Hi, here's the next job. A purchasing group for city pools, zoos and indoor play parks is putting out a tender for automatic cotton candy vending kiosks, up to 300 a year. The sites have no staff for a stall, so the machine has to take the money (card or coins), make a fresh portion on a paper stick where the child can watch, and hand it over. They want a choice of four sugars, and 150 portions between visits. Sticks are the usual paper ones, 8 mm by 350 mm. Stick and portion together weigh up to 100 g.

It stands indoors or under a roof, often in damp air. It must roll to its place on its own wheels and fit within 1.6 m wide, 0.8 m deep and 2.0 m high, with any header sign laid flat for the move. Keep it under 350 kg. There's one 230 V, 16 A socket, and we may draw 2,500 W. There's no water tap and no drain. They also ask for 30 mA residual-current protection inside the machine. The pickup opening should lie between 0.6 and 1.3 m above the floor. The tender is strict on two points: opening any service door must stop the heating and every drive, and a customer at the pickup must not be able to reach anything that moves or burns.

We're a sheet-metal shop with a machine shop attached, so build on that. One thing to remember: our tumbler only takes short pieces, so the edges of anything long get broken by hand.

---

**What a sale asks of the machine**

Each sale needs a stick, a dose of sugar, a hot spinning head, something to wind the stick in the floss, and a safe handover. The depth limit decides the layout. I put a glazed making chamber on the left, a pickup bay on the right, the stick store above the chamber, and sugar and water below. A partition at 511 mm from the front leaves about 120 mm behind it for electrics and blowers. A separate electrics cabinet at the side would also fit within 1.6 m, but it would add walls, and the blowers need the space behind the chamber anyway.

**Getting a stick through a doorway that must shut**

The stick must stand upright for loading, lie level over the well, lean against a shaper and then pass into the bay. A gantry could do this, but its rails would run through the doorway between chamber and bay, and the inner door could not close. An arm mounted below the doorway leaves it free. Two pitch joints would tie the stick's angle to its position, so I use three, plus a twirl axis along the stick.

The links are 205 and 135 mm, with 150 mm from wrist to chuck mouth. In the winding pose the stick lies level 130 mm above the well's rim and spans its full 250 mm. The links are 8 mm plates of 6061, milled and keyed to the gearbox shafts.

I estimate 1.0 kg for the upper arm, 0.8 kg for the forearm, 0.4 kg for the wrist and 0.1 kg for the chuck, plus the 0.1 kg portion. Held level at full stretch:

- Shoulder: (1.0 × 0.205 + 0.8 × 0.325 + 0.4 × 0.38 + 0.1 × 0.445 + 0.1 × 0.695) × 9.81 = 7.2 N m. The 1.9 N m stepper with a 10:1 gearbox is rated here at 10 and peaks at 17; the gearbox takes 20.
- Elbow: (0.8 × 0.12 + 0.4 × 0.175 + 0.1 × 0.24 + 0.1 × 0.49) × 9.81 = 2.3 N m, against 3 rated.
- Wrist: (0.4 × 0.04 + 0.1 × 0.10 + 0.1 × 0.355) × 9.81 = 0.6 N m, against 1.5 rated.
- Twirl: a small stepper drives the chuck directly at 400 rpm. A 6801 bearing takes the stick's side load at the nose.

**Heating something that spins**

A heater inside the head would need slip rings amid sugar. I heat the cup by induction instead, from a 2,000 W potted coil 3 mm below it. Cup and lid are therefore ferritic stainless 430, which couples well, and are turned. Sugar leaves through 24 slits, 0.3 mm deep.

The space above the head belongs to the stick, so sugar comes up a fixed pipe inside a hollow spindle. That puts the motor to one side. Its belt runs from a 42 mm to a 36 mm pulley and turns 3,000 rpm into about 3,500. Four rubber mounts carry the unit.

Four acetal rollers dose the four sugars into one air passage. Each pocket holds about 0.43 ml. A 20 ml portion takes some 23 turns, or 47 s at 30 rpm, and lies 4.5 mm deep in the cup, below the spindle's 8 mm lip.

**One stick at a time**

Sticks stored upright would not roll down to an outlet. Lying flat they do, onto a roller whose single groove takes one a turn. Three screw axes with 200 mm of stroke and a turner then push the stick out, carry it clear, stand it up and lower it into the chuck. The bin's section above the roller is about 14,150 mm²; at 80 % fill and 50 mm² a stick it holds some 225.

**Damp air**

Floss collapses when it is wet. A blower draws chamber air through a washable mesh, and sends it past three Peltier coolers and back up the well. Ribs with a sponge seal in the pink front door stop it from escaping round the deck. Condensate and the mist that runs off in the well go to a 9 litre bucket, and mist comes from a 15 litre one.

**Hands at the hatch**

Two polycarbonate panes, 438 × 430 × 6 mm, close the bay on both sides. Each weighs 0.438 × 0.430 × 0.006 × 1,200 = 1.36 kg, so it closes with 13 N. A worm gear motor lifts it by a rope, rated at 22 N, and holds it without a brake.

While the customer takes the stick, the forearm lies through the inner doorway, so the inner pane has to stay up. I therefore lock the arm electrically. A spring-thrown bolt holds the outer pane shut, and its contact feeds the step inputs of the arm's four drivers. With the bolt drawn the arm can hold but not step, whatever the software does.

The switches of all four service doors lie in series with one stop relay. It cuts the motor drivers, the relay board and, through two more relays, the heater and the climate unit.

**Making it in a sheet-metal shop**

A bolted profile frame with panels would add joints and need sealing. I weld one cabinet, mostly from DC01 sheet: 1.52 mm for the skin, 1.9 mm for most inner sheets. These locate by tabs in slots and are plug welded. The shells are turret punched, for their louvres, and rolled to 130 mm shoulders. Skin, doors and bearers are too long for the tumbler, so their blanks are brushed by hand to a 0.3 mm edge. Frames, inner sheets, electrical plate, door ribs, spinner rails, air duct and sign stand are long and need it too. Threads in the cabinet's thin sheets are pressed-in nuts and studs, fitted before powder coating.

Trim is mostly acrylic and PVC, most of it routed; only the acrylic may be laser cut, since PVC gives off hydrogen chloride. The flower and notice box are vacuum formed with 3° of draft. Only the two motor covers and the wrist pod are moulded, in ABS, with 2 mm walls and 1° of draft. The panes are routed, since a laser would char polycarbonate.

**Wiring, building and service**

Slotted ducts frame the electrical plate, and leads cross the partition in grommets. The arm's cables loop outside its links, from a gland in the shoulder box to the back of each motor cover. Door leads hang in loops near the hinges.

The cabinet is welded and coated first. Blowers follow, then the bench-built electrical plate, spinner and well, sugar unit, arm from the shoulder out, feeder, inner pane, and finally the dressed doors and the sign. Sugar, water and sticks are filled from the front; the electrical plate is reached from the rear, the breaker from the front. The mesh lifts out over a 20 mm lip.

**Check against the brief**

- Size: met, against 1,600 × 800 × 2,000 mm. 1,370 mm wide over the louvres, about 725 deep over the sign's hanging plugs, about 1,812 high with the sign laid flat.
- Mass: met at 300 kg empty, against 350. On an even floor that is 75 kg a castor on average, against a rating of 120. Where only two castors on a diagonal bear, it is 150 kg each, so the kiosk must be rolled on even floors until it has castors rated for 175 kg (350 / 2).
- Power: missed. With the heater at 2,000 W, the coolers, blowers, spinner motor and screen take about 420 W. That leaves 80 W for steppers, lamps, computer and supply losses. But the supplies lose 57 W at 88 % efficiency, and lamps and computer take 28. The heater must be capped lower; the draw of steppers and brakes decides how far. The 30 mA breaker is fitted.
- Four sugars and 150 portions: met for sticks, and for sugar in total (8.8 litres, 440 portions). One canister gives only 110, so a favourite sugar can run out before the visit. Each must hold 3 litres (150 × 20 ml). Whether both buckets last that long in damp air is to be tested. The waste bucket holds 6 litres less than the clean one and can overflow: it needs a level switch that stops pump and coolers.
- 100 g on the stick: met for holding torque at the three pitch joints, as yet without brakes. The torque to accelerate the arm has to be worked out.
- Pickup height: met, 720 to 1,115 mm, within 600 to 1,300.
- Payment, view and sticks: met, with a card reader and coin acceptor, a 656 × 548 mm window, and a 364 mm bin and 8.2 mm chuck bore for 8 × 350 mm sticks.
- 300 a year: not shown; the shop's hours per kiosk are still to be worked out.
- Service doors stop everything: missed. The series circuit cuts power to the heater and all motors at once. The arm then sinks onto its stop, and the head has no brake, so how long it coasts is to be tested. The lift's screw, with 8 mm of lead, can run back; whether its unpowered motor holds it must be calculated. Pitch joints and spinner motor need spring-applied brakes; the arm's torques must then be worked out again, and so must the room for the longer elbow and wrist motors in the inner doorway.
- Nothing moving or hot within reach: missed. The arm is locked while powered but sinks if the power fails, and the head stays hot, with only software to keep it from spinning, about 0.7 m from the hatch's edge, and a long arm could get there through the open doorway. It needs a further guard: a spring clip in the bay, without a drive, must take the stick, and a second bolt lock the inner pane behind the withdrawn arm, before the outer bolt draws. Its room has to be worked out, and whether the clip outgrips the chuck. The outer pane itself moves within reach; the buyer must be asked whether its 13 N is allowed.
- Damp air: to be tested.

There are more weak spots. The arm has no brakes or encoders, so it sinks onto a stop when switched off and must be homed. How wide a portion can grow before it brushes the doorway needs trials. Screen and card reader sit around 1.4 m, high for a wheelchair user; whether they must come lower is a question for the buyer. There is no outside stop button, and the sign only rests on the roof. A button must join the door switches, and sign and ornaments must be screwed down.

The model below has none of these changes yet:

- Needed before release: clip and second bolt, brakes, stop button, castors, sign screws, brushed edges, heater cap, canisters, waste level switch.

design.py (build123d, millimetres) builds the pieces and their assembly, and ends with product, the parts list, where each made piece names the folder of its shop programs. Its other words: bodies: what moves as one, the first standing still; joins: how the copies of a body hold; joints: a tree, each at 0 in the pose drawn; stops: copies that meet at the end of a range; couples: gears, screws, belts and cables; cables: drawn only; order: each copy with the way it comes from, and how far; show: about six seconds of the product at work; slings: cloth or cord fast to two bodies; yearly: how many are made in a year; spec: the ratings, loads, sizes and flows of such a product; drives: what moves each axis; tools: tool points with their payload; unit: two parts of one bought reducer or screw. Part 1 of 7:

FILE: design.py
"""Automatic cotton candy kiosk: cabinet, four-axis arm, spinner, stick feeder, sugar metering, pickup bay and electrics."""
import collections
import itertools
import math
from functools import cache

from build123d import *


def grid(us, vs):
    return [(u, v) for u in us for v in vs]


def square(pitch):
    return grid((-pitch / 2, pitch / 2), (-pitch / 2, pitch / 2))


def polar(r, angle, about=(0, 0)):
    return (about[0] + r * math.cos(math.radians(angle)), about[1] + r * math.sin(math.radians(angle)))


def ring(count, d, start=0):
    return [polar(d / 2, start + k * 360 / count) for k in range(count)]


def moved(points, *by):
    """The pattern repeated about each of the given centres."""
    return [(u + a, v + b) for a, b in by for u, v in points]


# ---------------------------------------------------------------- sizes: stock and holes
SKIN, PLATE, HEAVY, AXIS_T, CAM_T, THICK, LUG_T, BEARER_T = 1.52, 1.9, 2.66, 3.04, 3.42, 4.76, 6.35, 7.94  # sheet gauges; each is bent at a radius of its thickness
CLEAR = {3: 3.4, 4: 4.5, 5: 5.5, 6: 6.6}
TRIM_CLEAR = 6  # M4 with room for the plastic trim to grow
PITCH = {3: 0.5, 4: 0.7, 5: 0.8, 6: 1, 8: 1.25, 12: 1.75, 15: 1, 16: 2, 18: 2.5}
FINE_PITCH = 0.5  # M5 x 0.5, the thread of the barrel sensors
SUNK_HEAD = {3: 6.72, 4: 8.96, 5: 11.2}  # ISO 10642
STANDOFF_D, CLINCH_D = {3: 4.2, 4: 7.1}, {3: 4.2, 4: 5.4, 5: 6.4}  # holes for the self-clinching standoffs and nuts
LEAD, DRAFT = 0.4, 1  # lead-in chamfer; draft of the mouldings
EDGE_BREAK = 0.3  # on the cabinet's skin, doors and bearers; they are too long for the tumbler, so the blanks are brushed by hand
MAGNET_SEAT, PANE_MAGNET_D, PIN_SEAT, AXLE_L = 4.1, 6.1, 3.98, 12  # for glued magnets, pressed dowels and the shoulder screws

# ---------------------------------------------------------------- sizes: cabinet
WIDTH, HEIGHT, DEPTH, UNDERSIDE, CORNER_R = 1360, 1730, 660, 90, 130
FRONT_Y, SEAM_X = 40, 798
WALL_X, BACK_Y = 840, 511  # the chamber's right and back walls
FLOOR_Z, DECK_Z, DECK_X, DECK_FOOT_X = 494, 610, 393, 415
ROOF_Z, BAY_Z = 1200, 690
REAR_Y, DIVIDER_X, BASE_X = 636, 430, 170
INNER_Y, BASE_TOP, ROOF_TOP = FRONT_Y + PLATE, UNDERSIDE + SKIN, ROOF_Z + PLATE
PLANE_Y = 284  # the stick moves in this plane
FRONT_OPENINGS = [(60, 735, 615, 1180, 10), (50, 800, 1225, 1680, 40), (50, 755, 140, 465, 40),
                  (882, 1310, 1225, 1680, 40), (872, 1310, 700, 1180, 10), (852, 1310, 140, 670, 20)]  # x, x, z, z, radius
REAR_OPENINGS = [(90, 405, 200, 1590, 20), (455, 1270, 200, 1590, 20)]
DOORWAY = (68, 485, 765, 1165, 12)  # from the chamber to the pickup bay: y, y, z, z, radius
TAB_W, TAB_PLAY = 20, 0.15  # the inner sheets stand by tabs in slots of the partition and the frames, and are plug welded there
DECK_TABS, FLOOR_TABS, ROOF_TABS, BAY_TABS, WALL_TABS = (110, 330), (480, 720), (150, 420, 760), (960, 1250), (300, 900, 1450)
LEDGE, LEDGE_HOLES, DECK_LEDGE_X, DECK_LEDGE_L, SILL_Z, SILL_L = (50, 20), [(-108, 36), (108, 36)], 252, 250, 748, 416
LOUVRE_L, LOUVRE_W, LOUVRE_H, LOUVRE_Y = 70, 14, 5, 597
LOUVRES = [(LOUVRE_Y, 955 - 137 * group - 31 * k) for group in range(5) for k in range(4)]
BOW_AT, BOW_HALF_W, BOW_HALF_H, BOW_WAIST, BOW_R, BOW_BAND = (313, 836), 189, 202, 132, 30, 28
BOW_PANE, BOW_PANE_T, BOW_TRIM_T = (370, 410), 4, 2
BOW_STUDS = moved(grid((-173, 173), (-193, -65, 65, 193)) + grid((0,), (-125, 125)), BOW_AT)
TUBE, TUBE_WALL = 38.1, 1.5
BEARER_X, BEARER_SIZE, CASTOR_Y = (270, 1090), (180, 560), (88, 570)
CASTOR_OFF, CASTOR_HOLES, CASTOR_PLATE_T, FOOT_OFF = 45, square(58), 3, 50
BEARER_Y = sum(CASTOR_Y) / 2
CASTORS = grid((BEARER_X[0] - CASTOR_OFF, BEARER_X[1] + CASTOR_OFF), CASTOR_Y)
FEET = grid((BEARER_X[0] + FOOT_OFF, BEARER_X[1] - FOOT_OFF), CASTOR_Y)
PORT_D, SMALL_PORT_D, GLAND_HOLE = 32, 12.3, 16.3  # grommeted cable ports
PORTS = {"feeder": (620, 1590), "door": (690, 1590), "hatch": (1100, 1590), "low": (780, 230), "sugar": (1180, 230), "spinner": (490, 230), "coil": (490, 285),
         "mains": (1265, 500), "hose": (1262, 149)}
BULKHEAD_PORTS = {"hose": (355, 149)}
DIVIDER_PORTS = {"air": (555, 1565), "hose": (545, 125)}
ARM_PORT = (792, 480)
SIGN_PORT, EARTH_AT, EARTH_WASHER = (818, 250), (1150, 170), (4.3, 8, 0.5)
PANEL_BOND, SPINNER_BOND = ((1100, 260), (110, 20)), ((300, 530), (58, 50))  # earth points on the partition and on what they bond

# ---------------------------------------------------------------- sizes: doors, hinges, locks
DOOR_GAP, DOOR_DEPTH, REAR_DOOR_DEPTH = 3, 37, 21
PINK_X, MINT_X = (0, SEAM_X - 2), (SEAM_X + 2, WIDTH)
REAR_DOOR_X, REAR_DOOR_Z = ((45, DIVIDER_X - 2), (DIVIDER_X + 2, 1315)), (185, 1640)
HINGE_IN, HINGE_OUT, PIN_D, PIN_UP = 8, 14, 6, 13  # pin hinges inside the doors' rims
CLIP, CLIP_GROOVE, CLIP_Z = (4, 9, 0.7), 0.8, 15.3  # DIN 6799 on every pin, so that no door lifts off
HINGE_Z = {1: (320, 900, 1480), -1: (300, 930, 1480)}  # front and rear
# hinge axes: x, y, the way to the door's free edge and the way to the frame
HINGES = {"front door": (PINK_X[0] + HINGE_IN, FRONT_Y - HINGE_OUT, 1, 1), "service door": (MINT_X[1] - HINGE_IN, FRONT_Y - HINGE_OUT, -1, 1),
          "blower door": (REAR_DOOR_X[0][0] + HINGE_IN, REAR_Y + HINGE_OUT, 1, -1), "panel door": (REAR_DOOR_X[1][1] - HINGE_IN, REAR_Y + HINGE_OUT, -1, -1)}
BOND_Z = {**dict.fromkeys(HINGES, (370, 490)), "front door": (1150, 1270)}
BOND_SLACK = (9, 10)  # x and y of the bow in the pink door's earth strap
DOOR_BONDS = {name: [(x + across * off, z) for off, z in zip((20, 32), BOND_Z[name])] for name, (x, _, across, _) in HINGES.items()}  # earth studs on frame and door
LUG_HALF, LUG_LEG = 5.5, (18, 32)
RIM_EDGE = (SKIN - HINGE_IN, HINGE_OUT - DOOR_GAP)
DOOR_SWING, STRAP, STRAP_R, STRAP_Z = 90, (16, 1.5), 200, {1: 1700, -1: 1615}  # a check strap stops each door 5 degrees before its rim meets the lugs
KEYHOLE = (9, 8.6)  # the straps' eyelets button over their nuts, which are then tightened: from the stud to the wide end, and its diameter
STRAP_AT = {name: (x + across * STRAP_R, STRAP_Z[deep]) for name, (x, _, across, deep) in HINGES.items()}
HOLLOW = {1: FRONT_Y - SKIN, -1: DEPTH - SKIN - REAR_Y}  # from a door's skin to its frame
SEAL_X, SEAL_Z, SEAL_RIB_Y, SEAL = (45, 762), (133, 540, 1192), 36, (7, 28, 41.6)  # ribs in the pink door, and their seal's width and reach
TONGUE, TONGUE_Z, BUFFER_Z = (26, 40), 1200, 690
DOOR_SWITCHES = {"service door": (SEAM_X + 20, 960), "panel door": (DIVIDER_X + 17, 960), "front door": (SEAM_X - 20, 1060), "blower door": (DIVIDER_X - 17, 1300)}
LOCK_AT, LOCK_FACE, LOCK_D, LOCK_HOLES = (868, 615), (40, 100, 12), 18, [(0, -35), (0, 35)]
REAR_LOCK_AT, REAR_LOCK_D, REAR_LOCK_FLATS = (471, 900), 16, 14  # in a double-D hole
CAM_REACH, CAM_W, PLUG_D, PLUG_FLATS, CAM_WASHER = 25, 22, 10, 7, (4.3, 12, 1)
VENT, VENT_Z = (65, 5), (*range(250, 330, 16), *range(1470, 1550, 16))
VENT_X = {"blower door": range(150, 330, 85), "panel door": range(620, 1140, 85)}

# ---------------------------------------------------------------- sizes: the pink front
TRIM_T = 15
SCREEN_AT, SCREEN_VIEW, MONITOR, VESA = (313, 1447), (485, 270), (510, 302, 42), square(100)
BEZEL, BEZEL_R, POINTER = (560, 338), 55, (136, 41)
BEZEL_HOLES = grid((-200, 200), (-160, 160))
SADDLE_W, SADDLE_STUDS = 130, grid((-45, 45), (-172, 172))
SPEAKER_AT, SPEAKER_STUDS = (167, 1664), [(-34, 0), (34, 0)]
SPEAKER_HOLES = [(0, 0), *ring(6, 19), *ring(12, 38)]
READER_AT, READER, READER_HOLES = (674, 1388), (76, 108), grid((-26, 26), (-38, 38))
WINDOW_AT, WINDOW_VIEW, WINDOW_BAND, WINDOW_R = (398, 888), (656, 548), 28, 45
GLASS = (672, 564, 5)
BEAD_X, BEAD_HOLES, BEAD, BEAD_LIP = 344, (-220, 0, 220), (500, 9), 17
AWNING_X, AWNING_TOP, AWNING_OUT, AWNING_DROP, AWNING_R = 406, 1224, 55, 93, 24
TILES, TILE_W, TILE_T, TILE_R = 9, 84, 3, 15
RAIL, RAIL_HOLES, CHEEK_T = (TILES * TILE_W, 22, 26), (-300, 0, 300), 10
CART_AT, CART_T, CART_FACE_T = (402, 300), 27, 3
CART_LOBES = [(0, 68, 140), (-157, 45, 50), (-220, -12, 60), (-222, -85, 45), (-112, -62, 72), (0, -50, 72), (108, -68, 60), (196, -82, 44), (281, -85, 53),
              (240, -5, 58), (270, 78, 68), (168, 22, 52)]
CART_ROOMS = [(-190, 255, -75, 40, 20), (-85, 85, 58, 160, 30)]
CART_HOLES = [(0, 185), (290, 90), (196, -102), (-240, -15)]

# ---------------------------------------------------------------- sizes: the right door
HATCH_AT, HATCH_D, THROAT_T, THROAT_END = (1080, 918), 395, 3, 22
BORE_D = HATCH_D + 2 * THROAT_T
GABLE_X, GABLE_EAVE, GABLE_TOP, EAVE_R, VERGE, VERGE_T = (802, WIDTH), 1535, 1648, 25, 17, 10
FLOWER_WALL, NOTICE_WALL, SHELL_DRAFT, POST_D = 2.5, 2.4, 3, 12  # flower and notice box are formed from 3 mm sheet, and screwed on by posts cemented in them
FLOWER_T, FLOWER_EDGE, RING_HOLES, RING_HOLE_D, PANEL_T = 40, 8, [(-8, 30), (4, 30)], 5, 3
NOTICE_AT, NOTICE, NOTICE_VIEW, NOTICE_R, NOTICE_LAP = (1080, 1422), (430, 242, FLOWER_T - FLOWER_WALL + PANEL_T + NOTICE_WALL), (390, 198), 40, (9, 12)
NOTICE_HOLES, NOTICE_EDGE = grid((-150, 150), (-104, 104)), 6
LED_W, LED_T, LED_RING_R, LED_BAR_L = 8, 2, 207, 300  # strips on the gable, behind the flower and the notice
LED_LEADS = [polar(LED_RING_R, 60, HATCH_AT), *moved([(115, 0), (135, 0)], NOTICE_AT)]
LED_RELIEF = 10  # in the door's steel, so that the twin leads touch only the gable
PETALS = [((-115, 257), (-50, 320)), ((8, 297), (72, 290)), ((127, 232), (200, 197)), ((215, 117), (245, 57)), ((226, 5), (232, -40)),
          ((214, -82), (216, -135)), ((184, -170), (135, -218)), ((70, -226), (12, -243)), ((-45, -240), (-105, -241)),
          ((-152, -214), (-196, -183)), ((-202, -128), (-245, -68)), ((-243, 7), (-251, 72)), ((-208, 134), (-195, 222))]  # notch and crown of each
FLOWER_HOLES = ring(4, 444, 45)
LIP_T, LIP_LOBES, LIP_R = 2, 11, (206, 222)
STEM_AT, STEM, STEM_HOLES = (1080, 521), (36, 304, 37), [(0, -110), (0, 110)]
COIN_AT, COIN_FACE, COIN_BODY, COIN_HOLES = (1178, 534), (65, 125, 5), (42, 100, 115), grid((-26.5,), (-55, 55)) + grid((26.5,), (-55, 55))
CASH_AT, CASH_BOX, CASH_STUDS = (1178, 330), (140, 120, 110), [(-40, 100), (40, 100)]

# ---------------------------------------------------------------- sizes: the two lifting panes
PANE, LIFT = (438, 430, 6), 410
GUIDE_W, GUIDE_D, GROOVE_W, GROOVE_DEEP, GROOVE_AT, GUIDE_GAP = 22, 33, PANE[2] + 0.6, 8.5, 24.5, 423
GUIDE_STOP = (PANE[1] + LIFT + 4) / 2  # the end screws cross the groove and stop the pane
GUIDE_SPLIT = 21  # two lengths to a side, so that they pass the frame; the bolt goes between them
GUIDE_L = GUIDE_STOP + 10 - GUIDE_SPLIT
GUIDE_MID = GUIDE_SPLIT + GUIDE_L / 2
GUIDE_HOLES = [(4.5, GUIDE_STOP - GUIDE_MID), (15, 60 - GUIDE_MID)]
GUIDE_SCREWS = [(way * (GUIDE_GAP / 2 + w), up * (GUIDE_MID + v)) for up in (-1, 1) for way in (1, -1) for w, v in GUIDE_HOLES]
OUTER_AT, INNER_AT = (HATCH_AT[0], HATCH_AT[1] + LIFT / 2), ((DOORWAY[0] + DOORWAY[1]) / 2, (DOORWAY[2] + DOORWAY[3] + LIFT) / 2)
PANE_PLANES = (GROOVE_AT, GUIDE_D - GROOVE_AT)  # outer, inner: from the wall that carries the guides
ROPE_HOLE, PANE_MAGNET = (0, PANE[1] / 2 - 8), (GUIDE_GAP / 2 - 6, PANE[1] / 2 - 50)
BOLT_BODY, BOLT_D, BOLT_OUT, BOLT_STROKE, BOLT_EARS = (34, 22, 32), 6, 21, 7, [(17, -19), (17, 19)]  # it lies over the shut outer pane's corner
BOLT_AT = (GUIDE_GAP / 2 + GUIDE_W + 1, GUIDE_SPLIT - 1 - BOLT_D / 2)
WINCH_V, ROPE_DROP, DRUM_D, DRUM_U, SHEAVE_D, SHEAVE_BORE, ROPE_D = 470, 12, 30, 60, 22, 5, 1
WINCH_SPAN, WINCH_W, WINCH_STUDS = (-15, 135), 50, [(-30, 0), (150, 0)]
SHEAVE_U = (SHEAVE_D + ROPE_D) / 2
WORM_HOLES, WORM_SHAFT, WORM_FLAT = grid((-9, 24), (-9, 9)), (6, 16), 2.5  # 370 worm gear motor

# ---------------------------------------------------------------- sizes: header sign and ornaments, which lie on the roof
SIGN_Y, SIGN_TILT, SIGN_T = 75, 7, 14
SIGN_LOBES = [(362, 335, 175), (590, 215, 215), (900, 275, 185), (1165, 335, 175)]
STAND_X, STAND_V, SIGN_GAP = (290, 1190), (230, 425), 1
STAND_HOLES = grid((340, 1140), (260, 395))
PLAQUE_T, PLAQUE_HOLES = 22, [(-50, 0), (50, 0)]
PLAQUES = {"cloud": ((480, 125), 3, 52, 58), "long": ((775, 150), 5, 58, 52), "short": ((755, 320), 4, 56, 54)}  # place, lobes, pitch, radius
SLOTS_IN_SIGN, HOLES_IN_SIGN = [(320, 247), (452, 350), (1130, 420)], [(323, 420), (426, 363), (215, 270), (253, 233), (300, 190)]
PLAQUE_LED, STAND_PORT = (68, 16, 6), (PLAQUES["short"][0][0], -12)  # a module in a pocket behind each plaque, and the way of its lead
ORNAMENT_T = 25
TABLET_AT, TABLET, BADGE_AT, BADGE = (990, 97), (240, 110), (945, 97), (110, 100)
TOPPER_R, TOPPER_LOBES, TOPPER_AT = (98, 118), 9, (1098, 80)
TOPPER_TILT = math.degrees(math.atan2(ORNAMENT_T, TABLET_AT[0] + TABLET[0] / 2 - BADGE_AT[0] - BADGE[0] / 2))

# ---------------------------------------------------------------- sizes: arm
SHOULDER, UPPER_L, FOREARM_L = (795, 692), 205, 135
UPPER_ANGLE, FOREARM_ANGLE, STICK_ANGLE = 224, 185, 137  # the rest pose, from +x toward +z
ELBOW = polar(UPPER_L, UPPER_ANGLE, SHOULDER)
WRIST = polar(FOREARM_L, FOREARM_ANGLE, ELBOW)
SHOULDER_RANGE, ELBOW_SWING, WRIST_SWING = (76, 230), 125, 110
LINK_T, LINK_GAP, HUB_R, POD_AXIS = 8, 1, 22, 22
LAYER = LINK_T + LINK_GAP
BOX_X, BOX_TOP, BOX_Y = 744, 724, PLANE_Y + POD_AXIS + LINK_T + 3 * LAYER
BOX_FLANGE = 26
BOX_SCREWS = [(BOX_Y - 16, 530), (BOX_Y - 16, 620), (375, BOX_TOP + 16), (475, BOX_TOP + 16)]
GLAND_AT, STRIP_AT, CLIP_AT, CLIP_EYE = (480, 600), (474, 595), (360, 676), (19, 6)
GLAND_PLATE, GLAND_PLATE_HOLES, GLAND_WINDOW = (48, 42), grid((-18, 18), (-15, 15)), 26
SHOULDER_PLATE, SHOULDER_SCREWS = (-50, 39, -62, 32), [(-40, 20), (-40, -52), (28, -52)]
SHOULDER_SENSE, SHOULDER_PINS = 36, [polar(42, 268), polar(42, 37)]
BIG = dict(frame=57, gear=43, length=76, pilot=38.1, collar=20, shaft=14, key=(5, 2), end=5, screw=5, input=8, holes=square(47.14), motor_holes=square(47.14))  # NEMA 23
SMALL = dict(frame=42, gear=37, length=40, pilot=22, collar=12, shaft=8, key=(3, 1.2), end=3, screw=3, input=5, holes=ring(4, 28, 45), motor_holes=square(31))  # NEMA 17
INPUT_L, MOTOR_FLANGE = 12, 5
GEAR_FLANGE, SCREW_WAY = 6, 6.5  # the 42 mm gearhead's input flange under the motor screws' heads, and the flutes that lead to them along its barrel
SENSE_R, STOP_R, TAIL = 25, 36, (22, 8)
COVER, COVER_R, COVER_L, COVER_WALL, COVER_HOLES, COVER_EAR_T = (-40, 26, 26), 10, 86, 2, [(-45, -11), (-45, 11)], 2.5
COVER_BOSS, COVER_OUTLETS, OUTLET_D = (-7, 32, 20, 10), [(-13.5, 0), (-0.5, 0)], 10  # place, width, depth and height of the boss with the cable outlets
POD_R, POD_NOSE, POD_WALL, POD_FLOOR, POD_EYE, POD_HOLES = 29, 69, 2, 3, 22, [(6, -23), (6, 23)]
FLUTE_R, FLUTE_ROOT, FLUTE_EDGE = 3.75, POD_WALL / 2, 2.5  # the flutes of the pod's screws, their inside corners and outer edges
NOSE_X, NOSE_W, NOSE_HOLES, NIPPLE_X = (54, 66), 39, [(60, -6), (60, 6)], 44
NOSE_BEARING, NOSE_SEAT, NOSE_DEEP, SHAFT_TIGHT, BEARING_TIGHT = (12, 21, 5), 21.1, 6.5, 0.01, 0.02  # a 6801, set in retaining compound
NOSE_BEARING_X, CHUCK_NECK = NOSE_X[1] - NOSE_DEEP, (14.5, 2)  # the neck bears on the inner ring alone
TWIRL = dict(frame=35, length=30, holes=square(26), tap=5)  # NEMA 14
AXIS_MOTOR = dict(frame=SMALL["frame"], length=SMALL["length"], holes=SMALL["motor_holes"], tap=4.5)  # NEMA 17: four blind M3 in its front flange
NEMA_PILOT, NEMA_SHAFT, NEMA_FLAT = 22, (5, 24), 2
CHUCK_X, CHUCK_L, CHUCK_D, MOUTH_D, MOUTH_L, SOCKET = 57, 93, 20, 28, 16, 45
CHUCK_SET, SPRING_SCREW, SPRING_SEAT, SPRING_T, SPRING_BITE = 18, 41, 5, 0.76, 0.9
CHUCK_SLOTS = [((28, 75), SPRING_SEAT), ((50, 75), 2.5)]  # from, to, and the floor's distance from the axis
STICK_D, STICK_L = 8, 350
CAPS = {"shoulder": (34, 16, BIG["end"]), "elbow": (26, 12, SMALL["end"])}
CAP_FLOOR = 5

# ---------------------------------------------------------------- sizes: well and spinner
WELL_AT, WELL_D, WELL_TOP, COLLAR_D, DECK_HOLE_D = (212, PLANE_Y), 250, 640, 330, 262
GUTTER_Z, BAFFLES = 552, [(190, 58), (150, 23)]  # diameter and height of the inner rings
WELL_SCREWS, WELL_SPACER = ring(4, 300, 45), (7.938, 1.5)  # 5/16 inch tube
DRAIN_AT, WEEP_AT, NOZZLE_AT, NOZZLE_SEAL = polar(110, 180), polar(87, 180), polar(110, 0), (8, 13, 1.5)
RAIL_X, RAIL_Z, RAIL_W, RAIL_H = 60, 500, 34, 20
MOUNTS, MOUNT_H = grid((-RAIL_X, RAIL_X), (-70, 35)), 15
BED_Z = RAIL_Z + MOUNT_H
BED, MOTOR_AT, MOTOR_HOLES = (-72, 72, -132, 58), (0, -100), square(47.14)
HOUSING_D, HOUSING_FLANGE, HOUSING_L, HOUSING_PILOT, HOUSING_HOLES, PIPE_CAP_HOLES = 52, (76, 8), 62, 40, ring(4, 64, 45), ring(3, 42, 90)
SPINDLE_D, SPINDLE_BORE, SPINDLE_NECK, SPINDLE_FLANGE, BEARING = 15, 10, 24, (58, 8), (15, 32, 9)
BEARING_FLOAT, BEARING_SPRING = 0.5, (26, 31, 0.3, 1.5)  # the lower bearing slides in its seat under a spring washer: bore, outside, stock, fitted height
BED_TOP = BED_Z + THICK
PULLEY_Z, PULLEY_L, PULLEY_D, BELT = BED_Z + 3, 22, (36, 42), (8, 1.2)
PULLEY_BORES, SPACER_BORE = (SPINDLE_D + 0.02, 8.02), SPINDLE_D + 0.2
BELT_Z = PULLEY_Z + 10
CUP_Z, CUP_D, CUP_H, CUP_BORE, CUP_FLOOR, LID_T = 585, 95, 26, 77, 6, 4
CUP_SCREWS, LID_BOLTS, LID_VENTS, LID_VENT_D, SLIT = ring(4, 46, 45), ring(24, 86), ring(6, 30), 6.5, (3.969, 0.3)
FORMER_Z, FORMER_T, FORMER_POSTS, COIL = 565, 5, [polar(57, angle) for angle in (50, 130, 205, 335)], (64, 84, 12)  # 11 of creepage to the screws
STANDPIPE, LID_SPIGOT, GATE_R = 14, 1.5, 34  # the spindle stands 8 above the cup's floor, where a whole portion lies 4.5 deep
PIPE_D, PIPE_WALL, PIPE_Z, PIPE_SEAT = 7.938, 0.7, (405, CUP_Z + 18), 8  # 5/16 inch tube
PIPE_CAP_L, PIPE_CAP_ROOM, SPIGOT_D, CAP_DRAIN, CAP_DRAIN_D = 26, (29, 12), 10.6, (0, -12), 4
SPIGOT_L = BED_Z - HOUSING_L - PIPE_CAP_L - PIPE_Z[0]
GUARD_H, GUARD_Y, GUARD_HALF, GUARD_SCREWS, GUARD_FOOT = 25, (-130, -24), 36, [(-50, -112), (50, -112)], 36
FUNNEL_Z = RAIL_Z + PLATE
SHAPER_ANGLE, SHAPER_ROLLER, SHAPER_W, SHAPER_FOOT, BLADE_L, BLADE_OFF = 142, (250, 1095), 50, 55, 120, 12  # blade and axle lie along the stick
SHAPER_TOP = SHAPER_ROLLER[0] + (ROOF_Z - SHAPER_ROLLER[1]) / math.tan(math.radians(SHAPER_ANGLE - 90))
SHAPER_SCREWS = grid((SHAPER_TOP + 20, SHAPER_TOP + SHAPER_FOOT - 10), [PLANE_Y - 15])
STICK_EYE, STICK_EYE_OUT = (570, PLANE_Y), 6
LAMP_AT, LAMP_D, LAMP_HOLES = (500, 130), 80, [(-52, 0), (52, 0)]

# ---------------------------------------------------------------- sizes: stick feeder
# The roller drops a stick in the trough, and the ejector pushes it through the holder up to the pusher's heel. The traverse draws it clear, the turner
# stands it up, and the lift drives it through the drop guide into the upright chuck. The lift goes back, and the arm draws the stick down at a lean of 5 degrees.
STROKE, SLIDE, BUMPER, SCREW_Z, AXIS_W, AXIS_H = 200, (46, 13, 45), 8, 30, 50, 52
AXIS_L = STROKE + SLIDE[0] + 2 * BUMPER
NEAR, FAR = BUMPER + SLIDE[0] / 2, BUMPER + SLIDE[0] / 2 + STROKE
RAIL_SCREWS, BLOCK_HOLES, SLIDE_HOLES, NUT_HOLES = [(AXIS_L / 2 + x, 0) for x in (-62.5, -37.5, 37.5, 62.5)], square(20), square(36), [(0, -8), (0, 8)]  # MGN12, T8
AXIS_FEET, RELIEF_D = grid((70, AXIS_L - 70), (-18, 18)), 5  # the reliefs clear the tips of the rail screws
AXIS_SENSOR, AXIS_BUMPER, NUT_BORE, PHOTOCELL_OUT, TURNER_SENSOR_OUT = (-17, 24), (17, SCREW_Z), 10.4, 6, 6.5
DROP_R, DROP_EYE_Z, DROP_EYE_IN = 22, 4.5, 13.5  # the guide over the chuck
BIN_X, BIN_HALF, BIN_TOP, BIN_FOOT, BIN_SCREWS = (56, 420), 76, 1630, 27, (-60, 60)
STICK_Z, ROLLER_Z, ROLLER_D, ROLLER_GROOVE, JOURNAL_D, JOURNAL_HOLES = 1470, 1502, 38.1, (8.8, 8.6), 10, [(-32, 0), (32, 0)]
BIN_LIP = polar(ROLLER_D / 2 + 0.5, 32, (0, ROLLER_Z))  # each slope ends 0.5 from the roller, and strips the second stick off its groove
BIN_WALL = [(BIN_HALF, BIN_TOP), (BIN_HALF, BIN_LIP[1] + BIN_HALF - BIN_LIP[0]), BIN_LIP]
SHROUD, TROUGH_APEX, TROUGH_SLIT = ROLLER_D / 2 + 1, STICK_Z - STICK_D / 2 * math.sqrt(2), 2.2
TROUGH_SIDE = [(SHROUD, ROLLER_Z + 11), (SHROUD, TROUGH_APEX + SHROUD), (TROUGH_SLIT, TROUGH_APEX + TROUGH_SLIT)]
BIN_TAB_W, BIN_SLOT = 8, (9, 5)  # the bin is set across on slots, and the lift in height by its spare travel
JOURNAL_T, ROLLER_EYE, ROLLER_EYE_IN = 6, (-14.5, 0), 1
EJECTOR_X, FINGER_OFF, FINGER_BACK, FINGER_SLOT = 352, 28, 66, (5, 1408, 1477)  # the finger waits in a slot of the bin's end, behind any stick
HOLDER_X, HOLDER, TURNER_OFF, TURNER_Y, TURNER_SENSE = 455, (30, 12, 24, 14, 30), 55, PLANE_Y + 32, 26
PUSHER_V, PUSHER_HOLES, PLUNGER_AT = (-6, 20), [(-8, 13), (8, 13)], 12.4
PUSHER_L = EJECTOR_X - FAR - FINGER_BACK + STROKE + STICK_L + 1.5 - HOLDER_X
LIFT_SPARE = 2
TRAVERSE_Z = STICK_Z + NEAR + LIFT_SPARE - AXIS_L / 2
MAST, MAST_TIES = (15, 40, 95), [(20, 80), (35, 80)]  # the turner's leads are tied to it
DROP_AT, DROP_HOLES = (HOLDER_X + STROKE, PLANE_Y), [(0, -15), (0, 15)]

# ---------------------------------------------------------------- sizes: sugar, water and air
METER_AT, METER, METER_Z = (1040, 380), (300, 50, 70), 135  # y of the block's back, z of its underside
SUGAR_X, SUGAR_ROLLER_Z, SUGAR_ROLLER_D, AIR_Z, AIR_D, PORT = (-105, -35, 35, 105), 38, 20, 14, 15.5, (32, 12)
DOG, DOG_PLAY, DOG_Z = (12, 13.4, 12), 0.7, 1  # a hexagon coupling drives each roller, which floats on it and runs in the block's own bore
METER_BOLTS, STAND_FEET, STAND_FOOT = [(-70, 52), (70, 52)], [(-100, -66), (100, -66)], 78
CANISTER = (68, 120, 290)
CLEAN_AT, CLEAN_BUCKET, WASTE_AT, WASTE_BUCKET, STRAINER_AT = (600, 215), (260, 220, 270), (250, 300), (220, 200, 230), (690, 280)
WASTE_HOSES = {(175, 250): 15, (175, 340): 7}  # through the bucket's lid, from the gutter and from the air duct
FILTER_AT, FILTER, FILTER_HOLES, FILTER_LIP = (212, 1080), (160, 160, 8), [(-87, 60), (87, 60), (70, -89)], 20
DUCT_X, DUCT_Z, DUCT, DUCT_PORT_Z = 150, (400, 960), (90, 76), 438
DUCT_SCREWS, COOLER_Z, COOLER_HOLES = grid((-60, 60), (40, 520)), (140, 290, 440), [(0, -52), (0, 52)]
COLD_SINK, DUCT_DRAIN, DUCT_DRAIN_Z = (48, 80, 45), (0, 45), 360
INTAKE_D, INTAKE_FILTER = 74, (92, 92, 3)  # the sugar blower draws through the partition
BLOWER_HOLES, SUGAR_BLOWER_AT, SUGAR_BLOWER_HOLES = [polar(110, angle) for angle in (80, 175, 290)], (290, 270), ring(3, 146, 90)
# units with two screwed ears: size, ear pitch and the way of the ears (0 across, 90 upright)
UNITS = {
    "Mist pump": ((90, 40, 45), 106, 0), "Breaker box": ((130, 110, 70), 126, 90), "Air switch": ((45, 45, 30), 61, 0), "Climate sensor": ((36, 24, 14), 50, 0),
    "Large driver": ((100, 34, 76), 112, 0), "Small driver": ((68, 21, 56), 80, 0), "Large supply": ((115, 215, 50), 229, 90),
    "Small supply": ((98, 129, 38), 143, 90), "Spinner drive": ((55, 96, 28), 110, 90), "Power relay": ((45, 58, 25), 72, 90),
    "Time switch": ((75, 120, 55), 134, 90), "Hand sensor": ((36, 24, 14), 50, 0), "Terminal strip": ((40, 30, 20), 52, 0),
    "Fuse block": ((60, 40, 25), 74, 0)}
EAR_T, PUMP_BARB, SUGAR_SPOUT = 2, (25, 20), (-10, -90, 32)
PUMP_AT, BREAKER_AT, AIR_SWITCH_AT, CLIMATE_AT, HAND_AT, INLET_AT = (600, 420), (1265, 370), (350, 440), (520, 970), (1080, 70), (1200, 160)
SMALL_PORTS = [(CLIMATE_AT[0], BACK_Y - 13), (HAND_AT[0], HAND_AT[1] + 30)]
INLET_HOLES = [(-24, 0), (24, 0)]

# ---------------------------------------------------------------- sizes: electrical plate, seen from the rear
PANEL_AT, PANEL, PANEL_POST = (1210, 300), (680, 1220), 10
PANEL_POSTS = grid((62, 618), (20, 640, 1150))
DRIVER_U, DRIVER_V = 320, (750, 787, 818, 849, 880, 917, 954, 991)
LARGE_DRIVERS = (1, 6, 8)
ON_PANEL = {"Large driver": [(DRIVER_U, v) for k, v in enumerate(DRIVER_V, 1) if k in LARGE_DRIVERS],
            "Small driver": [(DRIVER_U, v) for k, v in enumerate(DRIVER_V, 1) if k not in LARGE_DRIVERS],
            "Large supply": [(150, 500), (285, 500)], "Small supply": [(440, 560)], "Spinner drive": [(560, 560)],
            "Power relay": [(430, 415), (490, 415), (550, 415)], "Time switch": [(140, 195)], "Fuse block": [(560, 90)]}
MODULES = {"Computer": ((520, 1075), (150, 120)), "Heater board": ((370, 210), (230, 110)), "Coil guard": ((560, 210), (50, 70))}
BOARDS = {"Controller": ([(520, 860)], (160, 200)), "Relay board": ([(325, 1095)], (150, 120)), "Distribution board": ([(125, 1060), (125, 840)], (45, 110))}
BOARD_T, BOARD_POST, BOARD_EDGE = 1.6, 8, 5
INNER_POSTS = {"Controller": [(-75, 0), (42, 0), (-8, -75), (-16, 72)], "Relay board": [(-52, 0), (-5, -11), (-5, 11), (52, 0)], "Distribution board": [(0, 0)]}
DRIVER_PLUGS, INPUT_PLUGS = [(-72, -77 + 22 * k) for k in range(8)], [(72, -78 + 12 * k) for k in range(14)]
EXPANDER_PLUGS = [(-27, 52 + 12 * k) for k in range(4)]
CONTROLLER_PLUGS = {
    "supply": (-52, -92), "spinner": (-28, -92), "heater": (-6, -92), "coin": (16, -92), "climate": (38, -92), "relays": (0, 88), "computer": (45, 90),
    "hatch": (-72, -44)}
RELAY_TERMINALS = [(-56 + 17 * k, -52) for k in range(6)] + [(-56 + 17 * k, 52) for k in range(7)]
RELAY_SUPPLY, RELAY_HEADER = (-68, 0), (64, 0)
FEED_TERMINAL, FUSED_TERMINALS = (-15, 0), [(15, -33 + 22 * k) for k in range(4)]
WAY, WAY_SLOT = (40, 50), (12, 20)  # slotted wire duct: width and height, slot width and pitch
WAY_U, WAY_V, SHORT_WAY_U = (22, 658), (340, 700, 1200), 202
ROOF_WAY_AT = (745, BACK_Y - 5)  # two more ducts under the cabinet's top lead to the pink door's hinge

# Set screws, the ball plunger, hub, cam and spring screws, the joint and axis motor screws, and the spinner's lock nut and screws but for the lid's bolts go in with medium thread lock.
SCREWS = {
    "Castor screw": "ISO4017 M6x10", "Pane stud": "STUD M4x12", "Saddle stud": "STUD M4x10", "Speaker stud": "STUD M4x10", "Cash box stud": "STUD M4x10",
    "Earth stud": "STUD M4x10", "Earth nut": "ISO4032 M4", "Winch stud": "STUD M4x10", "Bezel screw": "ISO7380 M4x10",
    "Monitor screw, thread lock": "ISO7380 M4x8", "Reader screw": "ISO7380 M4x8", "Bead screw": "ISO7380 M4x20", "Awning screw": "ISO7380 M4x10",
    "Cart screw": "ISO7380 M4x10", "Notice screw": "ISO7380 M4x25", "Flower screw": "ISO7380 M4x25", "Stem screw": "ISO7380 M4x25",
    "Lock screw": "ISO7380 M4x25", "Cam screw": "ISO7380 M4x10", "Coin nut": "ISO4032 M4", "Outer guide screw": "ISO4762 M4x45",
    "Inner guide screw": "ISO4762 M4x40", "Worm motor screw, thread lock": "ISO7380 M3x6", "Sugar motor screw": "ISO10642 M3x8",
    "Drum set screw": "ISO4026 M3x5", "Stand screw": "ISO7380 M4x10", "Plaque screw": "ISO7380 M4x25", "Box screw": "ISO7380 M4x8",
    "Shoulder plate screw": "ISO10642 M4x12", "Shoulder gearhead screw": "ISO10642 M5x20", "Gearhead screw": "ISO10642 M3x16", "Cover screw": "ISO7380 M3x10",
    "Shoulder motor screw": "ISO4762 M5x12", "Joint motor screw": "ISO4762 M3x10", "Shoulder cap screw": "ISO4762 M5x16", "Hub screw": "ISO4762 M3x12",
    "Twirl motor screw": "ISO4762 M3x12", "Nose screw": "ISO10642 M3x12", "Pod screw": "ISO4762 M3x10", "Chuck set screw": "ISO4026 M3x6",
    "Spring screw": "ISO7380 M3x6", "Well screw": "ISO7380 M4x35", "Housing screw": "ISO10642 M4x12", "Spinner motor screw": "ISO10642 M4x12",
    "Pulley set screw": "ISO4026 M4x6", "Former screw": "ISO7380 M4x10", "Guard screw": "ISO7380 M4x8", "Pipe cap screw": "ISO4762 M3x35",
    "Cup screw": "ISO4762 M4x12", "Lid bolt": "ISO4017 M3x10", "Shaper screw": "ISO7380 M4x8", "Lamp screw": "ISO7380 M4x8", "Rail screw": "ISO4762 M3x8",
    "Block screw": "ISO4762 M3x12", "Lead nut screw": "ISO7380 M3x10", "Axis motor screw": "ISO7380 M3x6", "Axis screw, thread lock": "ISO7380 M4x8",
    "Slide screw, thread lock": "ISO7380 M4x10", "Turner motor screw, thread lock": "ISO7380 M3x6", "Holder set screw": "ISO4026 M3x10",
    "Bin screw, thread lock": "ISO7380 M4x8", "Journal screw": "ISO7380 M4x12", "Pusher screw": "ISO7380 M4x8", "Roller set screw": "ISO4026 M3x10",
    "Drop guide screw": "ISO4762 M4x16", "Meter bolt": "ISO4762 M5x60", "Meter stand screw": "ISO7380 M4x8", "Sugar set screw": "ISO4026 M3x3",
    "Filter screw": "ISO7380 M4x20", "Duct screw": "ISO7380 M4x8", "Cooler screw": "ISO7380 M3x6", "Blower screw, thread lock": "ISO7380 M4x8",
    "Unit screw": "ISO7380 M4x8", "Strip screw": "ISO7380 M4x8", "Inlet screw": "ISO7380 M3x8", "Panel screw": "ISO7380 M4x8",
    "Panel unit screw": "ISO7380 M4x8", "Module screw": "ISO7380 M3x12", "Board screw": "ISO7380 M3x6", "Panel post": "STANDOFF M4x10",
    "Board post": "STANDOFF M3x8", "Pane nut": "ISO4032 M4", "Saddle nut": "ISO4032 M4", "Speaker nut": "ISO4032 M4", "Cash box nut": "ISO4032 M4",
    "Winch nut": "ISO4032 M4", "Journal nut": "ISO4032 M4", "Axle nut": "ISO4032 M4", "Foot lock nut": "ISO4032 M12", "Earth screw": "ISO7380 M4x6",
    "Mount nut": "ISO7040 M6", "Nozzle nut": "ISO4035 M8", "Rear lock nut": "ISO4035 M16",
    "Strap stud": "STUD M4x10", "Strap nut": "ISO4032 M4", "Bolt stud": "STUD M4x10", "Bolt nut": "ISO4032 M4", "Ledge screw": "ISO7380 M4x8",
    "Gland plate screw": "ISO7380 M3x6", "Clip screw": "ISO7380 M4x8", "Clip nut": "ISO4032 M4",
    **{f"Clinch nut M{d}": f"CLINCH M{d}" for d in CLINCH_D},
}


# ---------------------------------------------------------------- frames and features
def front(y):
    """Faces the customer; u is x and v is z."""
    return Plane.XZ.offset(-y)


def side(x):
    """Faces right; u is y and v is z."""
    return Plane.YZ.offset(x)


def level(z):
    return Plane.XY.offset(z)


FLIP = Rot(180, 0, 0)


def on(plane, points, lift=0, turn=Location()):
    """Places at points of a plane or a placed frame, with z along its normal."""
    place = plane.location if isinstance(plane, Plane) else plane
    return [place * Pos(u, v, lift) * turn for u, v in points]


def under(plane, points, lift=0):
    return on(plane, points, lift, FLIP)


def discs(plane, points, d):
    with BuildSketch(plane) as sketch:
        with Locations(*points):
            Circle(d / 2)
    return sketch.sketch


def patch(plane, u0, u1, v0, v1, r=0):
    with BuildSketch(plane) as sketch:
        with Locations(((u0 + u1) / 2, (v0 + v1) / 2)):
            RectangleRounded(u1 - u0, v1 - v0, r) if r else Rectangle(u1 - u0, v1 - v0)
    return sketch.sketch


def about(centre, w, h):
    return centre[0] - w / 2, centre[0] + w / 2, centre[1] - h / 2, centre[1] + h / 2


def holes(plane, points, d, depth):
    """Holes that enter at the plane and run against its normal; a negative depth runs with it."""
    extrude(discs(plane, points, d), -depth, mode=Mode.SUBTRACT)


def tapped(plane, points, d, depth):
    """Blind threads, with the tap drill running on beyond them."""
    holes(plane, points, d, depth)
    holes(plane, points, round(d - PITCH[d], 1), depth + math.copysign(3 * PITCH[d], depth))


def sunk(plane, points, d, depth):
    """Clearance holes with the countersink of ISO 10642."""
    holes(plane, points, CLEAR[d], depth)
    with Locations(*on(plane, points)):
        Cone(CLEAR[d] / 2, SUNK_HEAD[d] / 2, (SUNK_HEAD[d] - CLEAR[d]) / 2, align=(Align.CENTER, Align.CENTER, Align.MAX), mode=Mode.SUBTRACT)


def led_in(plane, point, d):
    with Locations(*on(plane, [point])):
        Cone(d / 2, d / 2 + LEAD, LEAD, align=(Align.CENTER, Align.CENTER, Align.MAX), mode=Mode.SUBTRACT)


def pads(plane, points, d, height):
    extrude(discs(plane, points, d), height)


def block(x0, x1, y0, y1, z0, z1, r=0, mode=Mode.ADD):
    extrude(patch(level(z0), x0, x1, y0, y1, r), z1 - z0, mode=mode)


def tapered(x0, x1, y0, y1, r, z0, z1, sense=1):
    """A rounded block that narrows by the draft from z0 to z1; with a sense of -1 it widens."""
    lost = sense * abs(z1 - z0) * math.tan(math.radians(DRAFT))
    with BuildPart(mode=Mode.PRIVATE) as part:
        loft([patch(level(z0), x0, x1, y0, y1, r), patch(level(z1), x0 + lost, x1 - lost, y0 + lost, y1 - lost, r - lost)], ruled=True)
    return part.part


def window(plane, u0, u1, v0, v1, r, depth):
    extrude(patch(plane, u0, u1, v0, v1, r), -depth, mode=Mode.SUBTRACT)


def turned(*profile, mode=Mode.ADD):
    """Revolves a half section of (radius, z) points about Z."""
    with BuildSketch(Plane.XZ) as sketch:
        with BuildLine():
            Polyline(*profile, close=True)
        make_face()
    revolve(sketch.sketch, Axis.Z, mode=mode)


def hexagon(plane, flats, height, mode=Mode.ADD):
    with BuildSketch(plane) as sketch:
        RegularPolygon(flats / 2, 6, major_radius=False)
    extrude(sketch.sketch, height, mode=mode)


def folded(plane, points, t, length, radius=None):
    """A folded sheet, extruded along the plane's normal. The points run along one of its faces, and the metal lies to their left."""
    points, r = [Vector(*p) for p in points], radius or t
    ways = [(b - a).normalized() for a, b in zip(points, points[1:])]
    lefts = [Vector(-w.Y, w.X) for w in ways]
    edges, ends = [], []
    for off in (0, t):
        last = start = points[0] + lefts[0] * off
        for corner, a, b, p, q in zip(points[1:], ways, ways[1:], lefts, lefts[1:]):
            turn = math.atan2(a.cross(b).Z, a.dot(b))
            swing = r + t if turn > 0 else -r
            centre = corner - a * abs(swing * math.tan(turn / 2)) + p * swing
            arc = [centre + n * (off - swing) for n in (p, (p + q).normalized(), q)]
            edges += [Edge.make_line(last, arc[0]), Edge.make_three_point_arc(*arc)]
            last = arc[2]
        edges.append(Edge.make_line(last, points[-1] + lefts[-1] * off))
        ends.append((start, points[-1] + lefts[-1] * off))
    extrude(plane * Face(Wire(edges + [Edge.make_line(*pair) for pair in zip(*ends)])), length, dir=plane.z_dir)


def flange(a, b, depth, t):
    """A rim folded down along the edge a to b of a face whose top lies at z = 0; the face lies to the left of the edge."""
    a, b = Vector(*a), Vector(*b)
    way = (b - a).normalized()
    plane = Plane(a, x_dir=(-way.Y, way.X, 0), z_dir=way)
    folded(plane, [(4 * t, 0), (0, 0), (0, -depth)], t, (b - a).length)


def break_edges(body, t, only=lambda edge: True):
    """Along every cut of a sheet, on both its faces; the holes of studs and screws, M4 to M12, stay square."""
    normals = collections.defaultdict(list)
    for face in body.faces():
        for edge in face.edges():
            normals[edge].append(face.normal_at(edge @ 0.5))
    cut = [edge for edge, sides in normals.items() if sides[0].dot(sides[-1]) < 0.5 and abs(edge.length - t) > 0.01]
    chamfer([edge for edge in cut if only(edge) and not (edge.is_closed and 4 <= round(2 * edge.radius, 1) <= 12)], EDGE_BREAK)


def tab(plane, a, b, t, wide, play=0):
    """The section of a tab in the middle of a folded sheet's leg from a to b; with play, its slot."""
    a, b = Vector(*a), Vector(*b)
    way = (b - a).normalized()
    with BuildSketch(plane) as sketch:
        with Locations((a + b) / 2 + Vector(-way.Y, way.X) * t / 2):
            Rectangle(wide + 2 * play, t + 2 * play, rotation=math.degrees(math.atan2(way.Y, way.X)))
    return sketch.sketch

def formed_shell(outline, high, edge, wall):
    """A sheet drawn over a tool, open at z = 0."""
    with BuildPart() as part:
        extrude(outline, high)
        draft(part.faces().filter_by(Plane.XY, reverse=True), Plane.XY, SHELL_DRAFT)
        fillet(part.edges().group_by(Axis.Z)[-1], edge)
        offset(amount=-wall, openings=part.faces().sort_by(Axis.Z)[0])
    return part.part


def hoop(d, height, t):
    """A rolled ring of inside diameter d."""
    with BuildPart() as part:
        turned((d / 2, 0), (d / 2 + t, 0), (d / 2 + t, height), (d / 2, height))
    return part.part


def eased(outline, r):
    """The outline with its sharp notches and corners rounded for the cutter."""
    with BuildSketch() as sketch:
        add(outline)
        rim = sketch.face().outer_wire()
        tangents = lambda v: [
            e.tangent_at(0 if (e @ 0 - Vector(v)).length < 1e-4 else 1) for e in rim.edges() if min((e @ k - Vector(v)).length for k in (0, 1)) < 1e-4]
        fillet([v for v in rim.vertices() if abs(tangents(v)[0].dot(tangents(v)[-1])) < 0.999], r)
    return sketch.sketch


def lobed(circles, r, flat_back=False):
    """A cloud: circles (u, v, radius) in turn against the clock, with notches of radius r between them. With a flat back, a line joins the tops of the last and the first."""
    pairs = list(zip(circles, circles[1:] + circles[:1]))
    notches = []
    for (*a, ra), (*b, rb) in pairs[:-1] if flat_back else pairs:
        span = math.dist(a, b)
        lean = math.acos(((ra + r) ** 2 + span ** 2 - (rb + r) ** 2) / (2 * (ra + r) * span))
        centre = Vector(*polar(ra + r, math.degrees(math.atan2(b[1] - a[1], b[0] - a[0]) - lean), a))
        p, q = ((Vector(*c) - centre).normalized() for c in (a, b))
        notches.append([centre + way * r for way in (p, (p + q).normalized(), q)])
    if flat_back:
        notches.append([Vector(u, v + radius) for u, v, radius in pairs[-1]])
    with BuildSketch() as sketch:
        with BuildLine():
            for (u, v, radius), before, notch in zip(circles, notches[-1:] + notches, notches):
                start, end = (math.degrees(math.atan2(p.Y - v, p.X - u)) for p in (before[-1], notch[0]))
                ThreePointArc(before[-1], polar(radius, start + (end - start) % 360 / 2, (u, v)), notch[0])
                ThreePointArc(*notch) if len(notch) == 3 else Line(*notch)
        make_face()
    return sketch.sketch


def scalloped(petals, r):
    with BuildSketch() as sketch:
        with BuildLine():
            for (notch, crown), (following, _) in zip(petals, petals[1:] + petals[:1]):
                ThreePointArc(notch, crown, following)
        make_face()
    return eased(sketch.sketch, r)


def rosette(count, radii):
    return [(polar(radii[0], 360 * k / count), polar(radii[1], 360 * (k + 0.5) / count)) for k in range(count)]


# ---------------------------------------------------------------- standard parts
@cache
def standard(name):
    """Screws, nuts and press-in parts to their standards' sizes."""
    kind, size = name.split()
    d, length = (*map(float, size[1:].split("x")), 0)[:2]
    key = {3: 2, 4: 2.5, 5: 3, 6: 4}.get(d, 0)
    tip = [(0, -length), (0.38 * d, -length), (d / 2, -length + 0.12 * d)]
    with BuildPart() as part:
        if kind == "ISO7380":
            turned(*tip, (d / 2, 0), (0.95 * d, 0), (0.95 * d, 0.08 * d), (0.8 * d, 0.3 * d), (0.42 * d, 0.55 * d), (0, 0.55 * d))
            hexagon(level(0.55 * d), key, -0.35 * d, Mode.SUBTRACT)
        elif kind == "ISO4762":
            turned(*tip, (d / 2, 0), (0.75 * d + 0.5, 0), (0.75 * d + 0.5, d), (0, d))
            hexagon(level(d), d - 1 if d > 3 else 2.5, -0.55 * d, Mode.SUBTRACT)
        elif kind == "ISO10642":
            turned(*tip, (d / 2, -0.62 * d), (1.12 * d, 0), (0, 0))
            hexagon(level(0), key, -0.4 * d, Mode.SUBTRACT)
        elif kind == "ISO4017":
            turned(*tip, (d / 2, 0), (0, 0))
            hexagon(level(0), {3: 5.5, 6: 10}[d], 2 * d / 3)
        elif kind == "ISO4026":
            turned(*tip, (d / 2, 0), (0, 0))
            hexagon(level(0), d / 2, -0.6 * d, Mode.SUBTRACT)
        elif kind in ("ISO4032", "ISO4035", "ISO7040"):
            hexagon(level(0), {4: 7, 6: 10, 8: 13, 12: 18, 16: 24}[d], {4: 3.2, 6: 5.2, 8: 4, 12: 10.8, 16: 8}[d])
            if kind == "ISO7040":
                turned((0, 5.2), (4.7, 5.2), (4, 7), (0, 7))
            holes(level(0), [(0, 0)], d, -2 * d)
        elif kind == "CLINCH":
            shank, (body, high) = CLINCH_D[d] / 2, {3: (3.15, 1.5), 4: (3.95, 2), 5: (4.35, 2)}[d]
            turned((d / 2, -0.9), (shank, -0.9), (shank, 0), (body, 0), (body, high), (d / 2, high))
        elif kind == "STUD":
            pads(level(0), [(0, 0)], d, length)
        else:
            add(hoop(d, length, (STANDOFF_D[d] - d) / 2))
    return part.part


def fix(name):
    return standard(SCREWS[name])


@cache
def peg(d, length):
    """A dowel or magnet."""
    with BuildPart() as part:
        pads(level(0), [(0, 0)], d, length)
    return part.part


@cache
def buffer(d, height):
    """A self-adhesive rubber foot."""
    with BuildPart() as part:
        turned((0, 0), (d / 2, 0), (0.42 * d, -height), (0, -height))
    return part.part


@cache
def race(bore, outside, width):
    return hoop(bore, width, (outside - bore) / 2)


def make_grommet():
    with BuildPart() as part:
        r, lip = PORT_D / 2, PORT_D / 2 + 3
        turned((r - 2, -2), (lip, -2), (lip, 0), (r, 0), (r, PLATE), (lip, PLATE), (lip, PLATE + 2), (r - 2, PLATE + 2))
    return part.part


def make_shoulder_screw():
    """ISO 7379, 5 x 12 with 8 of M4 thread."""
    with BuildPart() as part:
        turned((0, -8), (2, -8), (2, 0), (SHEAVE_BORE / 2, 0), (SHEAVE_BORE / 2, AXLE_L), (4.5, AXLE_L), (4.5, AXLE_L + 3.5), (0, AXLE_L + 3.5))
        hexagon(level(AXLE_L + 3.5), 2.5, -2, Mode.SUBTRACT)
    return part.part


def make_hinge_clip():
    with BuildPart() as part:
        groove, outside, thick = CLIP
        add(hoop(groove, thick, (outside - groove) / 2))
        block(-outside, 0, -0.42 * groove, 0.42 * groove, 0, thick, mode=Mode.SUBTRACT)
    return part.part


def make_sensor():
    """M5 barrel sensor; it looks along +z."""
    with BuildPart() as part:
        turned((0, 0), (2.5, 0), (2.5, -16), (2, -16), (2, -20), (0, -20))
    return part.part


def make_sensor_nut():
    with BuildPart() as part:
        hexagon(level(0), 7, -2.5)
        holes(level(0), [(0, 0)], 5, 2.5)
    return part.part


def ears(name):
    return [polar(way * UNITS[name][1] / 2, UNITS[name][2]) for way in (-1, 1)]


@cache
def unit(name):
    """A boxed unit on a base with two ears, with its terminal strip and vents."""
    (w, h, deep), pitch, way = UNITS[name]
    with BuildPart() as part:
        block(*about((0, 0), w, h), 0, deep - 8, 2)
        block(*about((0, 0), *((14, pitch + 12) if way else (pitch + 12, 14))), 0, EAR_T)
        holes(level(EAR_T), ears(name), CLEAR[4], EAR_T)
        block(-0.42 * w, 0.42 * w, h / 2 - min(16, 0.6 * h), h / 2 - 2, deep - 8, deep)
        holes(level(deep), [(w * k / 10, h / 2 - 1 - min(8, 0.3 * h)) for k in (-3, -1, 1, 3)], 4, 2)
        if h > 90:
            for k in range(5):
                window(level(deep - 8), -0.35 * w, 0.35 * w, -0.4 * h + 10 * k, -0.4 * h + 10 * k + 4, 0, 1.5)
    return part.part


def make_worm_motor():
    with BuildPart() as part:
        block(-15, 31, -16, 16, -25, 0, 2)
        pads(side(31), [(0, -12.5)], 24, 31)
        holes(level(0), WORM_HOLES, 3, 7)
        holes(level(0), [(0, 0)], WORM_SHAFT[0], 20)
    return part.part


def d_shaft(d, z0, z1, flat):
    """A shaft with a flat toward +x on its free length."""
    with BuildPart() as part:
        pads(level(z0), [(0, 0)], d, z1 - z0)
        block(flat, d, -d, d, 3, z1, mode=Mode.SUBTRACT)
    return part.part


def make_worm_shaft():
    return d_shaft(WORM_SHAFT[0], -20, WORM_SHAFT[1], WORM_FLAT)


def stepper(motor):
    """The stator and end bells; the mounting face lies at z = 0."""
    frame, length = motor["frame"], motor["length"]
    with BuildPart() as part:
        block(*about((0, 0), frame, frame), -length, 0)
        chamfer(part.edges().filter_by(Axis.Z), frame / 12)
        pads(level(0), [(0, 0)], NEMA_PILOT, 2)
        holes(level(0), motor["holes"], 3, motor["tap"])
        holes(level(2), [(0, 0)], 8, length - 2)
        holes(level(-8), [(0, 0)], 0.6 * frame, length - 16)
    return part.part


def rotor(motor, d, length, flat=None):
    with BuildPart() as part:
        add(d_shaft(d, 0, length, flat) if flat else peg(d, length))
        pads(level(0), [(0, 0)], 8, 4 - motor["length"])
        pads(level(-8.5), [(0, 0)], 0.6 * motor["frame"] - 0.5, 17 - motor["length"])
    return part.part


# ---------------------------------------------------------------- cabinet: one weldment, powder coated. Its sheets are drawn from the cabinet's datum.
def cabinet_outline(plane):
    return patch(plane, SKIN, WIDTH - SKIN, BASE_TOP, HEIGHT - SKIN, CORNER_R - SKIN)


def bow(plane, inset):
    """The side window's outline, a bow with a waist."""
    slope = (BOW_HALF_H - BOW_WAIST) / BOW_HALF_W
    w, waist = BOW_HALF_W - inset, BOW_WAIST - inset * math.hypot(1, slope)
    h = waist + slope * w
    with BuildSketch(plane) as sketch:
        with BuildLine():
            Polyline(*moved([(-w, -h), (0, -waist), (w, -h), (w, h), (0, waist), (-w, h)], BOW_AT), close=True)
        make_face()
        fillet(sketch.vertices(), max(BOW_R - inset, 10))
    return sketch.sketch


def louvres(plane):
    """Hoods that open downward; the plane is the shell's outer face."""
    l, w, h = LOUVRE_L / 2, LOUVRE_W / 2, LOUVRE_H
    with BuildPart(mode=Mode.PRIVATE) as hood:
        with BuildSketch(side(-l)):
            Polygon((-w, -SKIN), (w, -SKIN), (w, 0), (-w, h), align=None)
        extrude(amount=2 * l)
        with BuildSketch(front(w)):
            Polygon((-l, -SKIN), (l, -SKIN), (l, 0), (l - h, h), (h - l, h), (-l, 0), align=None)
        extrude(amount=2 * w, mode=Mode.INTERSECT)
    places = on(plane, [(plane.x_dir.Y * y, z) for y, z in LOUVRES])
    add([place * hood.part.solid() for place in places])
    add([place * Pos(0, 0, -SKIN) * hood.part.solid() for place in places], mode=Mode.SUBTRACT)


def shelf_tabs(places, z, t):
    for x in places:
        block(x - TAB_W / 2, x + TAB_W / 2, FRONT_Y, BACK_Y + PLATE, z, z + t)


def wall_tabs(y0, y1):
    for z in WALL_TABS:
        block(y0, y1, z - TAB_W / 2, z + TAB_W / 2, 0, PLATE)


def tab_slots(walls, shelves=True):
    """In a sheet that stands across the inner ones."""
    rows = ((DECK_TABS, DECK_Z - PLATE, PLATE), (FLOOR_TABS, FLOOR_Z - PLATE, PLATE), (ROOF_TABS + BAY_TABS, ROOF_Z, PLATE), (BAY_TABS, BAY_Z, SKIN))
    with BuildSketch(mode=Mode.PRIVATE) as slots:
        with Locations(*grid([x + PLATE / 2 for x in walls], WALL_TABS)):
            Rectangle(PLATE + 2 * TAB_PLAY, TAB_W + 2 * TAB_PLAY)
        for places, z, t in rows if shelves else ():
            with Locations(*grid(places, [z + t / 2])):
                Rectangle(TAB_W + 2 * TAB_PLAY, t + 2 * TAB_PLAY)
    extrude(slots.sketch, PLATE, mode=Mode.SUBTRACT)


def door_studs(*doors):
    """The earth and strap studs of these doors, in their frame."""
    return [point for name in doors for point in (DOOR_BONDS[name][0], STRAP_AT[name])]


def off_the_seams(edge):
    """The shells and the base plate are butt welded to each other, edge on square edge."""
    return all(abs(edge.center().X - x) > 0.01 for x in (SEAM_X, BASE_X, WIDTH - BASE_X))


def break_shell(body):
    """All but the inside corners of the louvres' mouths."""
    in_louvre = lambda point: abs(point.Y - LOUVRE_Y) < LOUVRE_L / 2 + 0.01 and any(abs(point.Z - z) < LOUVRE_W for _, z in LOUVRES)
    break_edges(body, SKIN, lambda edge: off_the_seams(edge) and (edge.length > LOUVRE_H or not in_louvre(edge.center())))


def make_left_shell(broken=True):
    with BuildPart() as part:
        folded(front(DEPTH), [(SEAM_X, HEIGHT), (0, HEIGHT), (0, UNDERSIDE), (BASE_X, UNDERSIDE)], SKIN, DEPTH - FRONT_Y, CORNER_R - SKIN)
        extrude(bow(side(0), BOW_BAND), SKIN, mode=Mode.SUBTRACT)
        holes(side(SKIN), BOW_STUDS, 4, SKIN)
        louvres(Plane((0, 0, 0), x_dir=(0, -1, 0), z_dir=(-1, 0, 0)))
        if broken:
            break_shell(part)
    return part.part


def make_right_shell(broken=True):
    with BuildPart() as part:
        folded(front(DEPTH), [(WIDTH - BASE_X, UNDERSIDE), (WIDTH, UNDERSIDE), (WIDTH, HEIGHT), (SEAM_X, HEIGHT)], SKIN, DEPTH - FRONT_Y, CORNER_R - SKIN)
        holes(level(HEIGHT), [SIGN_PORT], GLAND_HOLE, SKIN)
        louvres(side(WIDTH))
        if broken:
            break_shell(part)
    return part.part


def meter_feet():
    return moved(STAND_FEET, METER_AT)


def make_base_plate(broken=True):
    with BuildPart() as part:
        block(BASE_X, WIDTH - BASE_X, FRONT_Y, DEPTH, 0, SKIN)
        holes(level(SKIN), FEET, 14, SKIN)
        holes(level(SKIN), meter_feet(), CLINCH_D[4], SKIN)
        if broken:
            break_edges(part, SKIN, off_the_seams)
    return part.part
